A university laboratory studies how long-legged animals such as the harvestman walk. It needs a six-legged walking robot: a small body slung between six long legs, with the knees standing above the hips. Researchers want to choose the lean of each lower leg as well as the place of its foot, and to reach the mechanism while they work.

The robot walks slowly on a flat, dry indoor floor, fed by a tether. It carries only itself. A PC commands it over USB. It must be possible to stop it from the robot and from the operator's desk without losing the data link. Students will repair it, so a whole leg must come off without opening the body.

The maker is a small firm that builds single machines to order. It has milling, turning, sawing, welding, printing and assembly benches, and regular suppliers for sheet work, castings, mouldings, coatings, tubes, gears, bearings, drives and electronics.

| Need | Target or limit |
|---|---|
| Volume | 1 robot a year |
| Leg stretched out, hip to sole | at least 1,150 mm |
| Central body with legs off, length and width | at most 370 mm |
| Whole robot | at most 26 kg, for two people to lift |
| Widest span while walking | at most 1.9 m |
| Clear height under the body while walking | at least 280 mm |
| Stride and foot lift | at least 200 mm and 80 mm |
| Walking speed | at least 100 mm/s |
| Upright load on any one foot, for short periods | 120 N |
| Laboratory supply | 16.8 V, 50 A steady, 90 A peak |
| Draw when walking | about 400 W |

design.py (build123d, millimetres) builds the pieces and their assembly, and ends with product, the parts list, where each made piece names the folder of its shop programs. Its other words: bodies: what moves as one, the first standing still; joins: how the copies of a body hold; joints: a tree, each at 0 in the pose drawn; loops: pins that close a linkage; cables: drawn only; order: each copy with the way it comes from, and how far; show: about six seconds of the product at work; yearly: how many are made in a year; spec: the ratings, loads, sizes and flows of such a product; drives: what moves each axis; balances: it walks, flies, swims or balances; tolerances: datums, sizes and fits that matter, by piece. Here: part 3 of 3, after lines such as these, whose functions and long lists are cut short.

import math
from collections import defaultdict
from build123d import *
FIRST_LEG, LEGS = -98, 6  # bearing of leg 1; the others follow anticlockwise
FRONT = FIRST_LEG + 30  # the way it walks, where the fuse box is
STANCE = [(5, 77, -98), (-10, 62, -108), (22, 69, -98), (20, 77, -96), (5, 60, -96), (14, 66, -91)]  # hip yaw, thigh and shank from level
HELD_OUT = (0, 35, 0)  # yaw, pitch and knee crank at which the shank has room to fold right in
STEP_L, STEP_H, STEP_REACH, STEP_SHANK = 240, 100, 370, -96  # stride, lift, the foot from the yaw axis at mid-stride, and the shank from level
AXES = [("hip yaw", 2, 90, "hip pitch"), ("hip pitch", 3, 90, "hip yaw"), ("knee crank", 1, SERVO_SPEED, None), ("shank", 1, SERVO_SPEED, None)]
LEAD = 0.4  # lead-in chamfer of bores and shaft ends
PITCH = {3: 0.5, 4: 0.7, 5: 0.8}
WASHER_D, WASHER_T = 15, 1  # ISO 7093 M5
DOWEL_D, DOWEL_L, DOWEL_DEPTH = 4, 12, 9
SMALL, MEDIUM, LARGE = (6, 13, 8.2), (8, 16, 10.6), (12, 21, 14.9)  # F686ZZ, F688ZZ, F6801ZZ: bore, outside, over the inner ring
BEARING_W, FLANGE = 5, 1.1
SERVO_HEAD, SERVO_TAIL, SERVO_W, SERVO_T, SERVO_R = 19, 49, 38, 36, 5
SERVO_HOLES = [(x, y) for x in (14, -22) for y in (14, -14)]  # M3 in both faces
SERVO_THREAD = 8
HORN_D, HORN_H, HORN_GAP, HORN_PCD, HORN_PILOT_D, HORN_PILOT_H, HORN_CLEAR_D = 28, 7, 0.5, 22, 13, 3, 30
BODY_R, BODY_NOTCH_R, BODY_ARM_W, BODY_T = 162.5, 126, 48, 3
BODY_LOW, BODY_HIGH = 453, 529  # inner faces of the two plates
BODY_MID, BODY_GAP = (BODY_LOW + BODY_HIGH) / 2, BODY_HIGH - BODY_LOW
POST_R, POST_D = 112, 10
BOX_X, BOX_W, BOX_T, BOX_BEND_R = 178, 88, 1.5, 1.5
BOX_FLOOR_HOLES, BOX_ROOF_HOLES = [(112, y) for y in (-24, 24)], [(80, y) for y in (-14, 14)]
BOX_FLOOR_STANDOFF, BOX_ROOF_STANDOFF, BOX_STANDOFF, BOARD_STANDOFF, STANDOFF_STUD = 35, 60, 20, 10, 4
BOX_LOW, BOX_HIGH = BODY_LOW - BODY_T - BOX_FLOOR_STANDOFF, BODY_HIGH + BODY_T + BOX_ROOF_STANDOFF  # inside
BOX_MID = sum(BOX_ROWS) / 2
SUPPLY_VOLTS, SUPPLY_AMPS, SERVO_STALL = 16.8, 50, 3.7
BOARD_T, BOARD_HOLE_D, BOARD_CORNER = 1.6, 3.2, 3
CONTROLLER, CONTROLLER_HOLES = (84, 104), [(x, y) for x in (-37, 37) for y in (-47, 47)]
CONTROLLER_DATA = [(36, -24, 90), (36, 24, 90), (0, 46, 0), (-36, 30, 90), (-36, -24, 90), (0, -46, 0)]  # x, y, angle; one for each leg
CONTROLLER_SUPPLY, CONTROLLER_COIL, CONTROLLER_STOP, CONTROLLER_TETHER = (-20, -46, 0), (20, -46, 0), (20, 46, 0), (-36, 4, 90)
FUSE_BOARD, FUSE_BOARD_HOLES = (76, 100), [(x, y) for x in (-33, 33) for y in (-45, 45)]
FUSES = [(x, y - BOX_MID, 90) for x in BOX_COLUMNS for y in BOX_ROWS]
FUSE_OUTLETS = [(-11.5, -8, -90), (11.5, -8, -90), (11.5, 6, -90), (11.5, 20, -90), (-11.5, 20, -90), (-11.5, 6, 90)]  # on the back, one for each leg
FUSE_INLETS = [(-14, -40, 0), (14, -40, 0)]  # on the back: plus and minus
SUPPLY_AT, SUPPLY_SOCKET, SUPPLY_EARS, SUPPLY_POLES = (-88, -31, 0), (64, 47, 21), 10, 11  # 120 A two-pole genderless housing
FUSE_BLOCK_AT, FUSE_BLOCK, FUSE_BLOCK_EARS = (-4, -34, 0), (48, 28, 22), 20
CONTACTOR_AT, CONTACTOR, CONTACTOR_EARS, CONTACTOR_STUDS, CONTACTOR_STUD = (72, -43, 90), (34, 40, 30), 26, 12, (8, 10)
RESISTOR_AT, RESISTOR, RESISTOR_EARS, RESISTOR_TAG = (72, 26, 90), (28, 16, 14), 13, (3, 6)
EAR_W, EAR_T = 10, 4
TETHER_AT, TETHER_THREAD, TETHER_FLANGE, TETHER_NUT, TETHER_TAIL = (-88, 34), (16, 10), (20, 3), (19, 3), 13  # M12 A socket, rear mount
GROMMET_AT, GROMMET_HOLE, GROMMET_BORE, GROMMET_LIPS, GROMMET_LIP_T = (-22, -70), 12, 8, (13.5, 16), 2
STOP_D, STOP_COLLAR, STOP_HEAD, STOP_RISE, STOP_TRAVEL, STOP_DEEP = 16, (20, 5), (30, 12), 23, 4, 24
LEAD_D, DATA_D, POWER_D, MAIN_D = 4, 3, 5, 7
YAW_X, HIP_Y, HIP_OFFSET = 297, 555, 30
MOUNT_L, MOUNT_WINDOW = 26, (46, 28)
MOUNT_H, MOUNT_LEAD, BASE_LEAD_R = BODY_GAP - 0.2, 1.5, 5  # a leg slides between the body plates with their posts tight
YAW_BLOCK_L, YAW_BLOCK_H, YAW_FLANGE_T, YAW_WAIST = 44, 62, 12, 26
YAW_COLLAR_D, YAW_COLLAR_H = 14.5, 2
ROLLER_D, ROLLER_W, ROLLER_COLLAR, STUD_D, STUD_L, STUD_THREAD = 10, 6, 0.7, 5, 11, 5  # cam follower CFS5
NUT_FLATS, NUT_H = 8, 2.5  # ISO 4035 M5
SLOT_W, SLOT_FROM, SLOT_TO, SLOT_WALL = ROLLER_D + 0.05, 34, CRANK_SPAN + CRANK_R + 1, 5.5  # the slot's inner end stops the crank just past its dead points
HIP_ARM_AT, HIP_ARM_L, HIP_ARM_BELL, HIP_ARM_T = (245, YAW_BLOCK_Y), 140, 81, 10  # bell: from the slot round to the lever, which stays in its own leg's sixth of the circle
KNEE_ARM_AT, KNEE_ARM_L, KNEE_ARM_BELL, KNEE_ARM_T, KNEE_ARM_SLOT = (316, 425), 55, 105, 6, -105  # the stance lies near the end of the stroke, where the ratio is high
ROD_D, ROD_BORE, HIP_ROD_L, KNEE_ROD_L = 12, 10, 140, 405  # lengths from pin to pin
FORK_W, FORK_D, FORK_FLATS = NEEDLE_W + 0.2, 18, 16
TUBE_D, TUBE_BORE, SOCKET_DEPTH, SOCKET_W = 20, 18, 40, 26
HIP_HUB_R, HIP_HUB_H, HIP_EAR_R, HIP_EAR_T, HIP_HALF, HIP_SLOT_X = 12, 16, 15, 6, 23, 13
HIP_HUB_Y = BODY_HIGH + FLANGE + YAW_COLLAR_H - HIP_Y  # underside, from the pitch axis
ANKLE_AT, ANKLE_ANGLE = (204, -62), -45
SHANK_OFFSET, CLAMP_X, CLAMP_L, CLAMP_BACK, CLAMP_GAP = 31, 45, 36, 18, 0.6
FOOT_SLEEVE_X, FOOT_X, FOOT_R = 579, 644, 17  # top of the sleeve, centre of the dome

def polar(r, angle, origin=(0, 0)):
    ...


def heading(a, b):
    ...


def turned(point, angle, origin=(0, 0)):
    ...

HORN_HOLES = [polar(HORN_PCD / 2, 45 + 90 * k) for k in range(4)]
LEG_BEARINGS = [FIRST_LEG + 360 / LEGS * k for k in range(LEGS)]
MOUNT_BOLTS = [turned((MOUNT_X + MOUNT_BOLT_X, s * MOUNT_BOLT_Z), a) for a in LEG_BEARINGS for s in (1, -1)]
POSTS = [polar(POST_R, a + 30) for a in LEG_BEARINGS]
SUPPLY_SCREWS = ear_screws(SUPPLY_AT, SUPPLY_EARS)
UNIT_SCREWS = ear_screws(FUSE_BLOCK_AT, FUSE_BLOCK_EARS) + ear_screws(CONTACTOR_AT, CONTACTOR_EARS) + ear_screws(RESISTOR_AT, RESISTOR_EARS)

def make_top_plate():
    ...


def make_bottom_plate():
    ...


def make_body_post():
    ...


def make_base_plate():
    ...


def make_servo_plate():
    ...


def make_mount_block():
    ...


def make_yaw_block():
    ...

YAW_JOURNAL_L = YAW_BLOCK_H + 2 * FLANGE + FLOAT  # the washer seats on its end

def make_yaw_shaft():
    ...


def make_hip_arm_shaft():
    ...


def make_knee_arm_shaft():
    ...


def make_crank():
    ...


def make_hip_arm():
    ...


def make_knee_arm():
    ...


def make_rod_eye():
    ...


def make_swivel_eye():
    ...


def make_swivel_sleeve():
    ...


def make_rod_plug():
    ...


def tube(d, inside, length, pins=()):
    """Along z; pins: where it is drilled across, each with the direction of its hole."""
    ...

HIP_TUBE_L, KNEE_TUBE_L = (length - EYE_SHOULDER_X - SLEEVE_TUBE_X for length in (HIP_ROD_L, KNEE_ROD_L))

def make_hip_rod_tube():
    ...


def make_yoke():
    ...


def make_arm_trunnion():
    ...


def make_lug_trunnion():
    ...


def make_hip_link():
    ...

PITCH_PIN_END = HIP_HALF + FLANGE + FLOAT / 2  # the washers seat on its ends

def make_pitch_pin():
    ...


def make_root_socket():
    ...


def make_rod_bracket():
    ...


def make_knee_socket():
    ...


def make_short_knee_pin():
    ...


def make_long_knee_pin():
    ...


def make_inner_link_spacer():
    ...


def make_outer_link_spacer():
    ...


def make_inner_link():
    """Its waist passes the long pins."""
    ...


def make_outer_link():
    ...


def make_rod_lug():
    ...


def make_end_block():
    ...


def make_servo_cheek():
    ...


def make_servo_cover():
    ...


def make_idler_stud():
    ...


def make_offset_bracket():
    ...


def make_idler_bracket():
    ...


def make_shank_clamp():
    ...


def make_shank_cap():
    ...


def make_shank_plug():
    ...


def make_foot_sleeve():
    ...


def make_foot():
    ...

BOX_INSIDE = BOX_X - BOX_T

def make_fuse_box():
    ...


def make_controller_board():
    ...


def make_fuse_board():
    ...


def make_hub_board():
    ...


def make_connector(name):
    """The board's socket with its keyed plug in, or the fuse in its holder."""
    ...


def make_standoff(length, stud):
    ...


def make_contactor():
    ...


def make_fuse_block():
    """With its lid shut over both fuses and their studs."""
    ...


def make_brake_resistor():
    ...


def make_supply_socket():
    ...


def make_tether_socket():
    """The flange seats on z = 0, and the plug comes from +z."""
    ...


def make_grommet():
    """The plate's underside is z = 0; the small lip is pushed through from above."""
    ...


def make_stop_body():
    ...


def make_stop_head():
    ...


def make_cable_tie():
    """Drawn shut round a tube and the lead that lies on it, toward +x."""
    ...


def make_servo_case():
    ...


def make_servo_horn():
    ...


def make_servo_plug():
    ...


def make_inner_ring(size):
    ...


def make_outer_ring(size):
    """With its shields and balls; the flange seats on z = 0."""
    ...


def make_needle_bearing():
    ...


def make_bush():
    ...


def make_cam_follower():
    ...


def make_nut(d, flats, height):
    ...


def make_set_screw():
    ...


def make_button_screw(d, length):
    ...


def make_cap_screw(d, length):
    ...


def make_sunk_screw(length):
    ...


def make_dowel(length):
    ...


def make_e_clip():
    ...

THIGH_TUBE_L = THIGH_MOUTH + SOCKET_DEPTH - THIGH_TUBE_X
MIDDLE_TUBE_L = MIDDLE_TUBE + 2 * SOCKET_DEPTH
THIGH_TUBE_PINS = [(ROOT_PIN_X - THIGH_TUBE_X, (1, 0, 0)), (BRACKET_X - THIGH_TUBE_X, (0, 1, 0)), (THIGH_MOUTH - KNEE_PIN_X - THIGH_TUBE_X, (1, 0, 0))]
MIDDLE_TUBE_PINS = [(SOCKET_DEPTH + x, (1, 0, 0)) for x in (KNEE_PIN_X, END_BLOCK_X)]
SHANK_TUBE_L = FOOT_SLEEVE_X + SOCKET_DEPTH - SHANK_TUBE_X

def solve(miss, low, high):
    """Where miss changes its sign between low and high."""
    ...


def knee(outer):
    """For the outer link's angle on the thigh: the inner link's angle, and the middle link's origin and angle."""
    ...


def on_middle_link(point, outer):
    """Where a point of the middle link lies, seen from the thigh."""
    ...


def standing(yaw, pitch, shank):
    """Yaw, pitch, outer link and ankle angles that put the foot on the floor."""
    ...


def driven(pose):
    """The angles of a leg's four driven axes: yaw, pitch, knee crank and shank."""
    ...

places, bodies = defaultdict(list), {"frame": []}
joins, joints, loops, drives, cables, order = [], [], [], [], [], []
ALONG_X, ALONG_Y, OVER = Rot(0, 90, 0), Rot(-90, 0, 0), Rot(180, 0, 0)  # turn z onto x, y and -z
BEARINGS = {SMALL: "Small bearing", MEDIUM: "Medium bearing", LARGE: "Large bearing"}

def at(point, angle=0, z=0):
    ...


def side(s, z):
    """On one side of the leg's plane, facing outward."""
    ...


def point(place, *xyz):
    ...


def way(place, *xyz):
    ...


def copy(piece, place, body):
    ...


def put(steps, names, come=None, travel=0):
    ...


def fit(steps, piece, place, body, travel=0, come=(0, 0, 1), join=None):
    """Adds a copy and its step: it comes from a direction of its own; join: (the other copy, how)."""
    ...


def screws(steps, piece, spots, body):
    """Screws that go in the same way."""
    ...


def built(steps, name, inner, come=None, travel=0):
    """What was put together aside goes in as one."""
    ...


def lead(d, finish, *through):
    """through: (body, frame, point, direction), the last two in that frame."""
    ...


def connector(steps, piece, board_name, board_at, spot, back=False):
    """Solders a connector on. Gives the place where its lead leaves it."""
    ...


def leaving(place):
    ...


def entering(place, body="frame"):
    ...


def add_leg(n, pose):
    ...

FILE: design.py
# Supply: 16.8 V from a bench supply through the tether, 50 A steady and 90 A peak, at the supply socket (120 A) under the rear of the body.
#   Servo rail: socket, main fuse (60 A, slow), contactor (100 A) and two bolted terminals on the fuse board, all by 10 mm2 leads; there a 10 A blade fuse for each leg,
#     which rides out four stalled servos for seconds; leg trunk (2 x 1.5 mm2), hub board, four servo leads.
#     Each servo holds its own driver and absolute encoder and draws 3.7 A at stall; its lead carries supply (2 x 0.5 mm2) and RS-485 (2 x 0.14 mm2). It has no brake.
#   Logic rail: from a 2 A fuse on the fuse block's inlet stud and from the socket's minus pole to the controller board; its converter gives 3.3 V, 0.4 A, to the microcontroller,
#     the inertial sensor and six RS-485 drivers, each with a data lead to one hub board. A data lead's ground passes 100 ohms there, and so carries no servo current.
#   Tether socket (M12, 8 poles): the PC's USB on four poles, and on two the loop of a second stop button at the operator's desk. Both go to the controller's tether connector.
#   Stop circuit: logic rail, desk button (NC), body button (NC), contactor coil (0.15 A), the controller's enable transistor. Either button, a pulled tether or a reset drops
#     the servo rail; the logic runs on. The contactor's rest contact then lays the brake resistor across the rail (2.5 mm2), and the motors brake the body as it sinks.
def add_robot():
    body, floor, roof = Rot(0, 0, FRONT), BODY_LOW - BODY_T, BODY_HIGH + BODY_T
    fit(order, "Bottom plate", Pos(0, 0, floor), "frame")
    put(order, [copy("Body post", at(p, 0, BODY_MID), "frame") for p in POSTS], [0, 0, 1], 10)
    screws(order, "Body screw M5, thread lock", [at(p, 0, floor) * OVER for p in POSTS], "frame")
    screws(order, "Board standoff", [body * at(p, 0, BODY_LOW) for p in CONTROLLER_HOLES], "frame")
    screws(order, "Floor standoff", [body * at(p, 0, floor) * OVER for p in BOX_FLOOR_HOLES], "frame")
    supply, fuse_block, contactor, resistor = units = [body * at(spot[:2], spot[2], floor) * OVER for spot in (SUPPLY_AT, FUSE_BLOCK_AT, CONTACTOR_AT, RESISTOR_AT)]
    for piece, place in zip(("Supply socket", "Fuse block", "Contactor", "Brake resistor"), units):
        fit(order, piece, place, "frame", 10)
    screws(order, "Socket screw M3", [at(p, 0, floor - SUPPLY_SOCKET[2]) * OVER for p in SUPPLY_SCREWS], "frame")
    screws(order, "Short screw M3", [at(p, 0, floor - EAR_T) * OVER for p in UNIT_SCREWS], "frame")
    tether = body * at(TETHER_AT, 0, BODY_LOW) * OVER
    fit(order, "Tether socket", tether, "frame", 15, (0, 0, -1))
    fit(order, "Tether socket nut", tether * Pos(0, 0, BODY_T), "frame", 15)
    fit(order, "Grommet", body * at(GROMMET_AT, 0, floor), "frame", 10)

    parts, controller_at = [], body * Pos(0, 0, BODY_LOW + BOARD_STANDOFF)
    controller = fit(parts, "Controller board", controller_at, "frame")
    data = [connector(parts, "Data connector", controller, controller_at, spot) for spot in CONTROLLER_DATA]
    logic, coil, stop_loop = (connector(parts, "Logic connector", controller, controller_at, spot) for spot in (CONTROLLER_SUPPLY, CONTROLLER_COIL, CONTROLLER_STOP))
    link = connector(parts, "Tether connector", controller, controller_at, CONTROLLER_TETHER)
    built(order, controller, parts, [0, 0, 1], 10)
    screws(order, "Short screw M3", [controller_at * at(p, 0, BOARD_T) for p in CONTROLLER_HOLES], "frame")

    parts, stop = [], Pos(0, 0, roof)
    fit(parts, "Top plate", Pos(0, 0, BODY_HIGH), "frame")
    put(parts, [copy("Stop button body", stop, "frame"), copy("Stop button head", stop, "stop button")], [0, 0, 1], 30)
    fit(parts, "Stop button nut", Pos(0, 0, BODY_HIGH) * OVER, "frame", 30)
    joints.append({"name": "stop button", "type": "slide", "on": "frame", "moves": "stop button", "at": point(stop), "axis": [0, 0, -1], "range": [0, STOP_TRAVEL],
                   "holds_by": ["Stop button head-1", "Stop button body-1"]})
    screws(parts, "Roof standoff", [body * at(p, 0, roof) for p in BOX_ROOF_HOLES], "frame")
    built(order, "top deck", parts, [0, 0, 1], 60)
    screws(order, "Body screw M5, thread lock", [at(p, 0, roof) for p in POSTS], "frame")

    box, parts, inner = body * Rot(90, 0, 0), [], []
    fuses_at = box * Pos(BOX_INSIDE - BOX_STANDOFF - BOARD_T, BOX_MID, 0) * ALONG_X
    fuse_board = fit(parts, "Fuse board", fuses_at, "frame")
    for spot in FUSES:
        connector(parts, "Leg fuse", fuse_board, fuses_at, spot)
    power = [connector(parts, "Power connector", fuse_board, fuses_at, spot, True) for spot in FUSE_OUTLETS]
    plus, minus = (connector(parts, "Inlet terminal", fuse_board, fuses_at, spot, True) for spot in FUSE_INLETS)
    fit(inner, "Fuse box", box, "frame")
    put(inner, [copy("Box standoff", fuses_at * at(p, 0, BOARD_T), "frame") for p in FUSE_BOARD_HOLES], way(box, -1, 0, 0), 90)
    screws(inner, "Short screw M3", [fuses_at * at(p, 0, BOARD_T + BOX_STANDOFF + BOX_T) for p in FUSE_BOARD_HOLES], "frame")
    built(inner, fuse_board, parts, way(box, -1, 0, 0), 90)
    screws(inner, "Short screw M3", [fuses_at * at(p) * OVER for p in FUSE_BOARD_HOLES], "frame")
    built(order, "fuse box", inner, way(box, 1, 0, 0), 45)
    screws(order, "Short screw M3", [body * at(p, 0, BOX_HIGH + BOX_T) for p in BOX_ROOF_HOLES], "frame")
    screws(order, "Short screw M3", [body * at(p, 0, BOX_LOW - BOX_T) * OVER for p in BOX_FLOOR_HOLES], "frame")

    trunks = []  # the legs slide in between the plates, and their own screws draw the plates' arms onto them
    for n, stance in enumerate(STANCE, 1):
        steps, sockets = add_leg(n, standing(*stance))
        built(order, f"leg {n}", steps, way(Rot(0, 0, LEG_BEARINGS[n - 1]), 1, 0, 0), MOUNT_L + 10)
        for face in (Pos(0, 0, floor) * OVER, Pos(0, 0, roof)):
            screws(order, "Body screw M5, thread lock", [at(p) * face for p in MOUNT_BOLTS[2 * n - 2:2 * n]], "frame")
        trunks.append(sockets)
    for n, stance in enumerate(STANCE, 1):
        leg = f"leg {n}"
        held_out = {f"{leg} {axis[0]}": round(out - was, 1) for axis, out, was in zip(AXES, HELD_OUT, driven(standing(*stance)))}
        for axis, *_ in AXES:
            name, linkage = f"{leg} {axis}", f"{leg} knee" if axis == "knee crank" else leg
            still = {drive["joint"] for drive in drives} | {joint["name"] for joint in joints if not joint["name"].startswith(linkage)}
            next(joint for joint in joints if joint["name"] == name)["after"] = {**dict.fromkeys(sorted(still - {name}), 0), **(held_out if axis == "shank" else {})}

    def via(p, to):
        return "frame", body, p, to

    for k, (power_end, data_end) in enumerate(trunks):
        bearing_, hand = (LEG_BEARINGS[k] - FRONT + 180) % 360 - 180, math.copysign(1, FUSE_OUTLETS[k][0])
        height = BOX_MID + FUSE_OUTLETS[k][1]
        ring = [via((*polar(92, hand * a), height), (*polar(1, hand * (a + 90)), 0)) for a in range(50, round(abs(bearing_)) - 20, 35)]
        turn = [] if ring else [via((96, hand * 35, height + 2), (0, hand, 0.2))]
        lead(POWER_D, "red rubber", leaving(power[k]), *ring, *turn, *power_end)
        lead(DATA_D, "grey rubber", leaving(data[k]), via((*polar(72, bearing_ + (0 if ring else hand * 14)), 508), (*polar(1, bearing_), 0)), *data_end)
    poles = [supply * Pos(SUPPLY_SOCKET[0] / 2, s * SUPPLY_POLES, SUPPLY_SOCKET[2] / 2) * ALONG_X for s in (1, -1)]
    fuse_in, fuse_out = (fuse_block * Pos(s * FUSE_BLOCK[0] / 2, 0, FUSE_BLOCK[2] / 2) * Rot(0, 90 * s, 0) for s in (-1, 1))
    live, common = (contactor * Pos((CONTACTOR[0] + CONTACTOR_STUD[1]) / 2, s * (CONTACTOR_STUDS + CONTACTOR_STUD[0] / 2), CONTACTOR[2] / 2) * Rot(-90 * s, 0, 0) for s in (-1, 1))
    rest = contactor * Pos(CONTACTOR[0] / 2 + CONTACTOR_STUD[1], 0, CONTACTOR[2] / 2) * ALONG_X
    tags = [resistor * Pos(s * (RESISTOR[0] / 2 + RESISTOR_TAG[1]), 0, RESISTOR[2] / 2) * Rot(0, 90 * s, 0) for s in (-1, 1)]
    lead(MAIN_D, "red rubber", leaving(poles[0]), entering(fuse_in))
    lead(MAIN_D, "red rubber", leaving(fuse_out), entering(live))
    lead(MAIN_D, "red rubber", leaving(common), via((114, -15, 436), (1, 0.15, 0)), entering(plus))
    lead(MAIN_D, "black rubber", leaving(poles[1]), via((-10, -6, 436), (1, 0.2, -0.1)), via((72, -1, 428), (1, 0.2, 0)), entering(minus))
    lead(LEAD_D, "red rubber", leaving(rest), entering(tags[0]))
    lead(LEAD_D, "black rubber", leaving(tags[1]), via((86, 60, 442), (1, 0, 0)), via((116, 36, 441), (1, -1, 0)), entering(minus * Pos(0, -4, 0)))

    def grommet(angle):
        return via((*polar(1.9, angle, GROMMET_AT), floor + BODY_T / 2), (0, 0, 1))

    lead(DATA_D, "red rubber", leaving(fuse_block * Pos(-16, FUSE_BLOCK[1] / 2, 14) * ALONG_Y), grommet(90), via((-22, -68, 474), (0, 0, 1)), via((-22, -57, 485), (0, 1, 0)), entering(logic * Pos(-1.25, 0, 0)))
    lead(DATA_D, "black rubber", leaving(poles[1] * Pos(-7, 0, 0)), via((-42, -42, 426), (0, -1, -0.1)), via((-34, -66, 430), (1, -0.7, 0.6)), grommet(210), via((-22, -59, 492), (0.2, 1, 0)), entering(logic * Pos(1.25, 0, 0)))
    lead(DATA_D, "black rubber", leaving(contactor * Pos(-10, -CONTACTOR[1] / 2, 18) * Rot(90, 0, 0)), via((-4, -71, 435), (-1, 0, 0)), grommet(330), via((0, -60, 488), (1, 0.6, 0)), entering(coil))
    lead(POWER_D, "grey rubber", leaving(tether * side(-1, TETHER_TAIL)), via((-62, 16, 494), (1, -0.6, 0)), entering(link))
    lead(DATA_D, "yellow rubber", leaving(stop * Pos(0, 0, -STOP_DEEP) * OVER), via((6, 14, 492), (0.4, 1, 0)), via((15, 34, 490), (0.4, 1, -0.1)), entering(stop_loop))


def stepping(n, forward, lift):
    """Yaw, pitch, outer link and ankle angles for a foot so far ahead of mid-stride and above the floor. The shank's slight lean keeps the foot nearly under its axis."""
    foot, hip = polar(forward, FRONT - LEG_BEARINGS[n - 1], (STEP_REACH, 0)), (HIP_OFFSET, HIP_Y)
    axis = turned((FOOT_X, SHANK_OFFSET), STEP_SHANK + 180, (math.hypot(*foot), FOOT_R + lift))
    outer = solve(lambda a: math.hypot(*on_middle_link(ANKLE_AT, a)) - math.dist(hip, axis), -35, 25)
    pitch = heading(hip, axis) - heading((0, 0), on_middle_link(ANKLE_AT, outer))
    return heading((0, 0), foot), pitch, outer, STEP_SHANK - pitch - knee(outer)[2]


def tripod_gait():
    """Two sets of three legs step out of the stance, and take turns: lift, swing forward, set down, push back."""
    up, ahead, under, behind = (0, STEP_H), (STEP_L / 2, 0), (0, 0), (-STEP_L / 2, 0)
    beats = [(up, None), (ahead, None), (under, up), (behind, ahead), (up, under), (ahead, behind)]
    return [{"move": {f"leg {n} {axis[0]}": round(now - was, 2) for n in range(1, LEGS + 1) if beat[n % 2]
                      for axis, now, was in zip(AXES, driven(stepping(n, *beat[n % 2])), driven(standing(*STANCE[n - 1])))}, "seconds": 1} for beat in beats]


def copies(name, piece):
    return [place * piece for place in places[name]]


add_robot()

if __name__ == "__main__":
    assembly = Compound(children=[
        *copies("Bottom plate", make_bottom_plate()),  # Bottom plate
        *copies("Top plate", make_top_plate()),  # Top plate
        *copies("Body post", make_body_post()),  # Body post
        *copies("Base plate", make_base_plate()),  # Base plate
        *copies("Servo plate", make_servo_plate()),  # Servo plate
        *copies("Mount block", make_mount_block()),  # Mount block
        *copies("Yaw block", make_yaw_block()),  # Yaw block
        *copies("Yaw shaft", make_yaw_shaft()),  # Yaw shaft
        *copies("Inner link spacer", make_inner_link_spacer()),  # Inner link spacer
        *copies("Outer link spacer", make_outer_link_spacer()),  # Outer link spacer
        *copies("Hip arm shaft", make_hip_arm_shaft()),  # Hip arm shaft
        *copies("Knee arm shaft", make_knee_arm_shaft()),  # Knee arm shaft
        *copies("Crank", make_crank()),  # Crank
        *copies("Hip arm", make_hip_arm()),  # Hip arm
        *copies("Knee arm", make_knee_arm()),  # Knee arm
        *copies("Rod eye", make_rod_eye()),  # Rod eye
        *copies("Swivel eye", make_swivel_eye()),  # Swivel eye
        *copies("Swivel sleeve", make_swivel_sleeve()),  # Swivel sleeve
        *copies("Rod plug", make_rod_plug()),  # Rod plug
        *copies("Hip rod tube", make_hip_rod_tube()),  # Hip rod tube
        *copies("Yoke", make_yoke()),  # Yoke
        *copies("Lug trunnion", make_lug_trunnion()),  # Lug trunnion
        *copies("Arm trunnion", make_arm_trunnion()),  # Arm trunnion
        *copies("Hip link", make_hip_link()),  # Hip link
        *copies("Pitch pin", make_pitch_pin()),  # Pitch pin
        *copies("Root socket", make_root_socket()),  # Root socket
        *copies("Rod bracket", make_rod_bracket()),  # Rod bracket
        *copies("Knee socket", make_knee_socket()),  # Knee socket
        *copies("Short knee pin", make_short_knee_pin()),  # Short knee pin

        *copies("Long knee pin", make_long_knee_pin()),  # Long knee pin
        *copies("Inner link", make_inner_link()),  # Inner link
        *copies("Outer link", make_outer_link()),  # Outer link
        *copies("Rod lug", make_rod_lug()),  # Rod lug
        *copies("End block", make_end_block()),  # End block
        *copies("Servo cheek", make_servo_cheek()),  # Servo cheek
        *copies("Servo cover", make_servo_cover()),  # Servo cover
        *copies("Idler stud", make_idler_stud()),  # Idler stud
        *copies("Offset bracket", make_offset_bracket()),  # Offset bracket
        *copies("Idler bracket", make_idler_bracket()),  # Idler bracket
        *copies("Shank clamp", make_shank_clamp()),  # Shank clamp
        *copies("Shank cap", make_shank_cap()),  # Shank cap
        *copies("Shank plug", make_shank_plug()),  # Shank plug
        *copies("Foot sleeve", make_foot_sleeve()),  # Foot sleeve
        *copies("Foot", make_foot()),  # Foot
        *copies("Fuse box", make_fuse_box()),  # Fuse box
        *copies("Controller board", make_controller_board()),  # Controller board
        *copies("Fuse board", make_fuse_board()),  # Fuse board
        *copies("Hub board", make_hub_board()),  # Hub board
        *copies("Servo connector", make_connector("Servo connector")),  # Servo connector
        *copies("Data connector", make_connector("Data connector")),  # Data connector
        *copies("Logic connector", make_connector("Logic connector")),  # Logic connector
        *copies("Power connector", make_connector("Power connector")),  # Power connector
        *copies("Tether connector", make_connector("Tether connector")),  # Tether connector
        *copies("Inlet terminal", make_connector("Inlet terminal")),  # Inlet terminal
        *copies("Leg fuse", make_connector("Leg fuse")),  # Leg fuse
        *copies("Contactor", make_contactor()),  # Contactor
        *copies("Supply socket", make_supply_socket()),  # Supply socket
        *copies("Fuse block", make_fuse_block()),  # Fuse block
        *copies("Brake resistor", make_brake_resistor()),  # Brake resistor
        *copies("Tether socket", make_tether_socket()),  # Tether socket
        *copies("Tether socket nut", make_nut(TETHER_THREAD[0], *TETHER_NUT)),  # Tether socket nut
        *copies("Grommet", make_grommet()),  # Grommet
        *copies("Stop button body", make_stop_body()),  # Stop button body
        *copies("Stop button head", make_stop_head()),  # Stop button head
        *copies("Stop button nut", tube(STOP_COLLAR[0], STOP_D, 4)),  # Stop button nut
        *copies("Board standoff", make_standoff(BOARD_STANDOFF, STANDOFF_STUD)),  # Board standoff
        *copies("Floor standoff", make_standoff(BOX_FLOOR_STANDOFF, STANDOFF_STUD)),  # Floor standoff
        *copies("Roof standoff", make_standoff(BOX_ROOF_STANDOFF, STANDOFF_STUD)),  # Roof standoff
        *copies("Box standoff", make_standoff(BOX_STANDOFF, 0)),  # Box standoff
        *copies("Servo plug", make_servo_plug()),  # Servo plug
        *copies("Cable tie", make_cable_tie()),  # Cable tie
        *copies("Socket screw M3", make_button_screw(3, 25)),  # Socket screw M3
        *copies("Thigh tube", tube(TUBE_D, TUBE_BORE, THIGH_TUBE_L, THIGH_TUBE_PINS)),  # Thigh tube
        *copies("Middle tube", tube(TUBE_D, TUBE_BORE, MIDDLE_TUBE_L, MIDDLE_TUBE_PINS)),  # Middle tube
        *copies("Shank tube", tube(TUBE_D, TUBE_BORE, SHANK_TUBE_L)),  # Shank tube
        *copies("Knee rod tube", tube(ROD_D, ROD_BORE, KNEE_TUBE_L)),  # Knee rod tube
        *copies("Servo case", make_servo_case()),  # Servo case
        *copies("Servo horn", make_servo_horn()),  # Servo horn
        *copies("Cam follower", make_cam_follower()),  # Cam follower
        *copies("Follower nut M5, thread lock", make_nut(STUD_D, NUT_FLATS, NUT_H)),  # Follower nut M5, thread lock
        *copies("Small bearing inner ring", make_inner_ring(SMALL)),  # Small bearing inner ring
        *copies("Small bearing outer ring", make_outer_ring(SMALL)),  # Small bearing outer ring
        *copies("Medium bearing inner ring", make_inner_ring(MEDIUM)),  # Medium bearing inner ring
        *copies("Medium bearing outer ring", make_outer_ring(MEDIUM)),  # Medium bearing outer ring
        *copies("Large bearing inner ring", make_inner_ring(LARGE)),  # Large bearing inner ring
        *copies("Large bearing outer ring", make_outer_ring(LARGE)),  # Large bearing outer ring
        *copies("Needle bearing", make_needle_bearing()),  # Needle bearing
        *copies("Swivel bush", make_bush()),  # Swivel bush
        *copies("Eye pin", make_dowel(FORK_FLATS)),  # Eye pin
        *copies("Dowel", make_dowel(DOWEL_L)),  # Dowel
        *copies("Tube pin", make_dowel(SOCKET_W)),  # Tube pin
        *copies("E-clip", make_e_clip()),  # E-clip
        *copies("Shaft washer", tube(WASHER_D, 5.3, WASHER_T)),  # Shaft washer
        *copies("Plate screw M3, thread lock", make_button_screw(3, 10)),  # Plate screw M3, thread lock
        *copies("Short screw M3", make_button_screw(3, 8)),  # Short screw M3
        *copies("Crank screw M3, thread lock", make_sunk_screw(12)),  # Crank screw M3, thread lock
        *copies("Clamp screw M3, thread lock", make_cap_screw(3, 16)),  # Clamp screw M3, thread lock
        *copies("Frame screw M4, thread lock", make_cap_screw(4, 10)),  # Frame screw M4, thread lock
        *copies("Yaw block screw M4, thread lock", make_cap_screw(4, 14)),  # Yaw block screw M4, thread lock
        *copies("Set screw M4, thread lock", make_set_screw()),  # Set screw M4, thread lock
        *copies("End screw M4, thread lock", make_button_screw(4, 8)),  # End screw M4, thread lock
        *copies("Spacer screw M4, thread lock", make_button_screw(4, 12)),  # Spacer screw M4, thread lock
        *copies("Idler screw M4, thread lock", make_button_screw(4, 20)),  # Idler screw M4, thread lock
        *copies("End screw M5, thread lock", make_button_screw(5, 10)),  # End screw M5, thread lock
        *copies("Body screw M5, thread lock", make_cap_screw(5, 12)),  # Body screw M5, thread lock
    ])


# ================================================================ product
def made(material, finish, *names):
    return {name: {"folder": name.lower().replace(" ", "_"), "material": material, "finish": finish} for name in names}


def thread(d, start, end, male=False):
    return {"male": male, "d": d, "pitch": PITCH[d], "from": list(start), "to": list(end)}


def carbon(d, inside, length, more=""):
    return {"bought": f"roll-wrapped carbon fibre tube {d} x {inside}, cut to {length:g}{more}", "material": "carbon fibre", "finish": "black plastic",
            "grams": round(math.pi / 4 * (d * d - inside * inside) * length * 0.00155)}


def screw(standard):
    """Class 10.9: the joints that hold by friction count on its preload."""
    return {"bought": standard, "finish": "zinc steel"}


def unit(name, finish, grams, **more):
    return {"bought": name, "material": "PA6", "finish": finish, "grams": grams, **more}


def standoff(length, stud):
    threads = [thread(3, (0, 0, length), (0, 0, length - 8)), thread(3, (0, 0, 0), (0, 0, -stud), True)] if stud else [thread(3, (0, 0, 0), (0, 0, length))]
    return {"bought": f"hexagon spacer M3 x {length}, {'male' if stud else 'female'}-female, nickel-plated brass", "material": "brass", "finish": "nickel", "grams": round(0.21 * length, 1), "threads": threads}


STOP = "latching emergency stop button, 16 mm hole, 1 NC, 5 A"
TETHER = "panel socket M12, A-coded, 8 poles, 30 V 2 A, with its nut"
SERVO = "serial bus robot servo 16.8 V, 11.3 N m, RS-485, metal gears, with absolute encoder"
pieces = {
    **made("aluminium 6061-T6", "aluminium", "Bottom plate", "Top plate", "Body post", "Hip rod tube"),
    **made("aluminium 5052-H32", "aluminium", "Fuse box", "Base plate", "Servo plate", "Crank", "Inner link", "Outer link", "Rod lug", "Servo cheek", "Servo cover", "Offset bracket", "Idler bracket",
           "Mount block", "Yaw block", "Hip link", "Root socket", "Rod bracket", "Knee socket", "End block", "Shank clamp", "Shank cap", "Shank plug", "Foot sleeve",
           "Inner link spacer", "Outer link spacer", "Swivel sleeve", "Rod plug", "Rod eye", "Swivel eye", "Yoke", "Lug trunnion", "Arm trunnion"),
    **made("aluminium 7075-T6", "aluminium", "Yaw shaft", "Hip arm shaft", "Knee arm shaft", "Pitch pin", "Short knee pin", "Long knee pin", "Idler stud",
           "Hip arm", "Knee arm"),  # the followers would dent slots in 5052
    **made("TPU", "black rubber", "Foot"),  # hard polyurethane rod
    **made("FR4", "green plastic", "Controller board"),
    **made("FR4", "black plastic", "Fuse board", "Hub board"),
    "Servo connector": unit("JST VH header and keyed plug, 4 poles, 10 A", "white plastic", 2),
    "Data connector": unit("JST XH header and keyed plug, 3 poles, 3 A", "white plastic", 1),
    "Logic connector": unit("JST XH header and keyed plug, 2 poles, 3 A", "white plastic", 1),
    "Power connector": unit("XT30 board socket and keyed plug, 15 A", "yellow plastic", 2),
    "Tether connector": unit("JST XH header and keyed plug, 6 poles, 3 A", "white plastic", 2),
    "Inlet terminal": {"bought": "M5 board terminal with nine solder pins, screw and ring lug, 85 A continuous", "material": "brass", "finish": "tin", "grams": 9},
    "Leg fuse": unit("mini blade fuse 10 A 32 V in a board holder", "dark red plastic", 2),
    "Servo plug": unit("keyed servo bus plug, 4 poles, 5 A", "black plastic", 1),
    "Contactor": unit("DC changeover contactor 100 A 48 V, coil 12 to 24 V 2.5 W", "black plastic", 120),
    "Supply socket": unit("two-pole genderless power socket 120 A", "dark grey plastic", 85),
    "Fuse block": unit("fuse block with lid and common inlet stud, MIDI fuse 60 A and mini blade fuse 2 A, 32 V", "black plastic", 45),
    "Brake resistor": {"bought": "aluminium-housed wirewound resistor 0.1 ohm 25 W", "material": "aluminium", "finish": "aluminium", "grams": 14},
    "Tether socket": {"bought": TETHER, "material": "brass, nickel plated", "finish": "nickel", "grams": 20,
                      "threads": [{"male": True, "d": TETHER_THREAD[0], "pitch": 1.5, "from": [0, 0, 0], "to": [0, 0, TETHER_THREAD[1]]}]},
    "Tether socket nut": {"bought": TETHER, "material": "brass, nickel plated", "finish": "nickel", "grams": 2.8,
                          "threads": [{"male": False, "d": TETHER_THREAD[0], "pitch": 1.5, "from": [0, 0, 0], "to": [0, 0, TETHER_NUT[1]]}]},
    "Grommet": {"bought": "push-in rubber grommet, bore 8, for a 12 mm hole in 3 mm plate", "material": "rubber", "finish": "black rubber", "grams": 1},
    "Stop button body": unit(STOP, "black plastic", 9, threads=[{"male": True, "d": STOP_D, "pitch": 1, "from": [0, 0, -0.5], "to": [0, 0, -10]}]),
    "Stop button head": unit(STOP, "red plastic", 6),
    "Stop button nut": unit(STOP, "black plastic", 1, threads=[{"male": False, "d": STOP_D, "pitch": 1, "from": [0, 0, 0], "to": [0, 0, 4]}]),
    "Cable tie": unit("nylon cable tie 3.6 mm, cut off", "black plastic", 0.4),
    "Board standoff": standoff(BOARD_STANDOFF, STANDOFF_STUD),
    "Floor standoff": standoff(BOX_FLOOR_STANDOFF, STANDOFF_STUD),
    "Roof standoff": standoff(BOX_ROOF_STANDOFF, STANDOFF_STUD),
    "Box standoff": standoff(BOX_STANDOFF, 0),
    "Socket screw M3": screw("ISO7380 M3x25"),
    "Thigh tube": carbon(TUBE_D, TUBE_BORE, THIGH_TUBE_L, " and drilled across"),
    "Middle tube": carbon(TUBE_D, TUBE_BORE, MIDDLE_TUBE_L, " and drilled across"),
    "Shank tube": carbon(TUBE_D, TUBE_BORE, SHANK_TUBE_L),
    "Knee rod tube": carbon(ROD_D, ROD_BORE, KNEE_TUBE_L),
    "Servo case": {"bought": SERVO, "material": "aluminium", "finish": "black paint", "grams": 172,
                   "threads": [thread(3, (x, y, z), (x, y, z + s * SERVO_THREAD)) for x, y in SERVO_HOLES for z, s in ((0, -1), (-SERVO_T, 1))] + [thread(4, (0, 0, -SERVO_T), (0, 0, SERVO_THREAD + 2 - SERVO_T))]},
    "Servo horn": {"bought": SERVO, "material": "aluminium", "finish": "aluminium", "grams": 18, "threads": [thread(3, (x, y, HORN_H), (x, y, HORN_GAP)) for x, y in HORN_HOLES]},
    "Cam follower": {"bought": "miniature needle cam follower CFS5, 10 x 6, stud M5", "material": "bearing steel 100Cr6", "finish": "bright steel", "grams": 6,
                     "threads": [thread(STUD_D, (0, 0, STUD_THREAD - STUD_L), (0, 0, -STUD_L), True)]},
    **{f"{BEARINGS[size]} {ring} ring": {"bought": f"flanged ball bearing {code}ZZ, {size[0]} x {size[1]} x {BEARING_W}", "material": "bearing steel 100Cr6", "finish": "bright steel", "grams": grams}
       for size, code, masses in ((SMALL, "F686", (0.8, 2.2)), (MEDIUM, "F688", (1.2, 3.2)), (LARGE, "F6801", (2, 5))) for ring, grams in zip(("inner", "outer"), masses)},
    "Needle bearing": {"bought": "needle roller bearing 4 x 8 x 8", "material": "case-hardened sheet steel", "finish": "bright steel", "grams": 1.6},
    "Swivel bush": {"bought": "flanged composite bush 6 x 8 x 4, flange 12", "material": "mild steel strip with sintered bronze and PTFE lining", "finish": "tin-plated steel", "grams": 1.1},
    "Eye pin": {"bought": "hardened dowel pin 4 m6 x 16, steel, ISO 8734", "material": "bearing steel 100Cr6", "finish": "bright steel", "grams": 1.6},
    "Dowel": {"bought": "ISO2338 4x12"},
    "Tube pin": {"bought": "ISO2338 4x26"},
    "E-clip": {"bought": "DIN6799 6"},
    "Shaft washer": {"bought": "large washer M5, 5.3 x 15 x 1, ISO 7093", "material": "steel", "finish": "zinc steel", "grams": 1.2},
    "Plate screw M3, thread lock": screw("ISO7380 M3x10"),
    "Short screw M3": screw("ISO7380 M3x8"),
    "Follower nut M5, thread lock": {"bought": "ISO4035 M5", "finish": "zinc steel"},
    "Crank screw M3, thread lock": screw("ISO10642 M3x12"),
    "Clamp screw M3, thread lock": screw("ISO4762 M3x16"),
    "Frame screw M4, thread lock": screw("ISO4762 M4x10"),
    "Yaw block screw M4, thread lock": screw("ISO4762 M4x14"),
    "Set screw M4, thread lock": {"bought": "ISO4026 M4x6"},
    "End screw M4, thread lock": screw("ISO7380 M4x8"),
    "Spacer screw M4, thread lock": screw("ISO7380 M4x12"),
    "Idler screw M4, thread lock": screw("ISO7380 M4x20"),
    "End screw M5, thread lock": screw("ISO7380 M5x10"),
    "Body screw M5, thread lock": screw("ISO4762 M5x12"),
}


def close_faces(band, *points):
    return {"general": "ISO 2768-mK", "features": [{"at": list(p), "place": band} for p in points]}


tolerances = {
    # the follower's play in its slot
    **{name: close_faces(0.02, *(((SLOT_FROM + SLOT_TO) / 2, s * SLOT_W / 2, thickness / 2) for s in (1, -1))) for name, thickness in (("Hip arm", HIP_ARM_T), ("Knee arm", KNEE_ARM_T))},
    # the end play of the yaw shaft and the pitch pin
    "Yaw block": close_faces(0.03, *((YAW_WAIST / 2, s * YAW_BLOCK_H / 2, 0) for s in (1, -1))),
    "Yaw shaft": close_faces(0.03, (LARGE[0] / 3, 0, -YAW_JOURNAL_L), (YAW_COLLAR_D / 2 - 2 * LEAD, 0, 0)),
    "Hip link": close_faces(0.03, *((HIP_SLOT_X, HIP_HUB_Y + HIP_HUB_H / 2, s * HIP_HALF) for s in (1, -1))),
    "Pitch pin": close_faces(0.03, *((LARGE[0] / 3, 0, s * PITCH_PIN_END) for s in (1, -1))),
    # a leg's play between the body plates
    "Mount block": close_faces(0.04, *((0, s * MOUNT_H / 2, 0) for s in (1, -1))),
    "Body post": close_faces(0.04, *((POST_D / 2 - 1, 0, s * BODY_GAP / 2) for s in (1, -1))),
}

product = {
    "name": "Long-legged hexapod walking robot",
    "yearly": 1,
    "pieces": pieces,
    "bodies": bodies,
    "joins": joins,
    "joints": joints,
    "loops": loops,
    "drives": drives,
    "cables": cables,
    "order": order,
    "tolerances": tolerances,
    "balances": True,
    "show": tripod_gait(),
    "spec": {
        "grams": 23500,  # an estimate: the sum of the pieces
        "volts": SUPPLY_VOLTS,
        "watts": 400,  # an estimate of the draw when it walks
        "loads": [{"on": "Foot-1", "newtons": 120, "way": [0, 0, 1]}],  # over half the weight on one foot of a tripod
    },
}
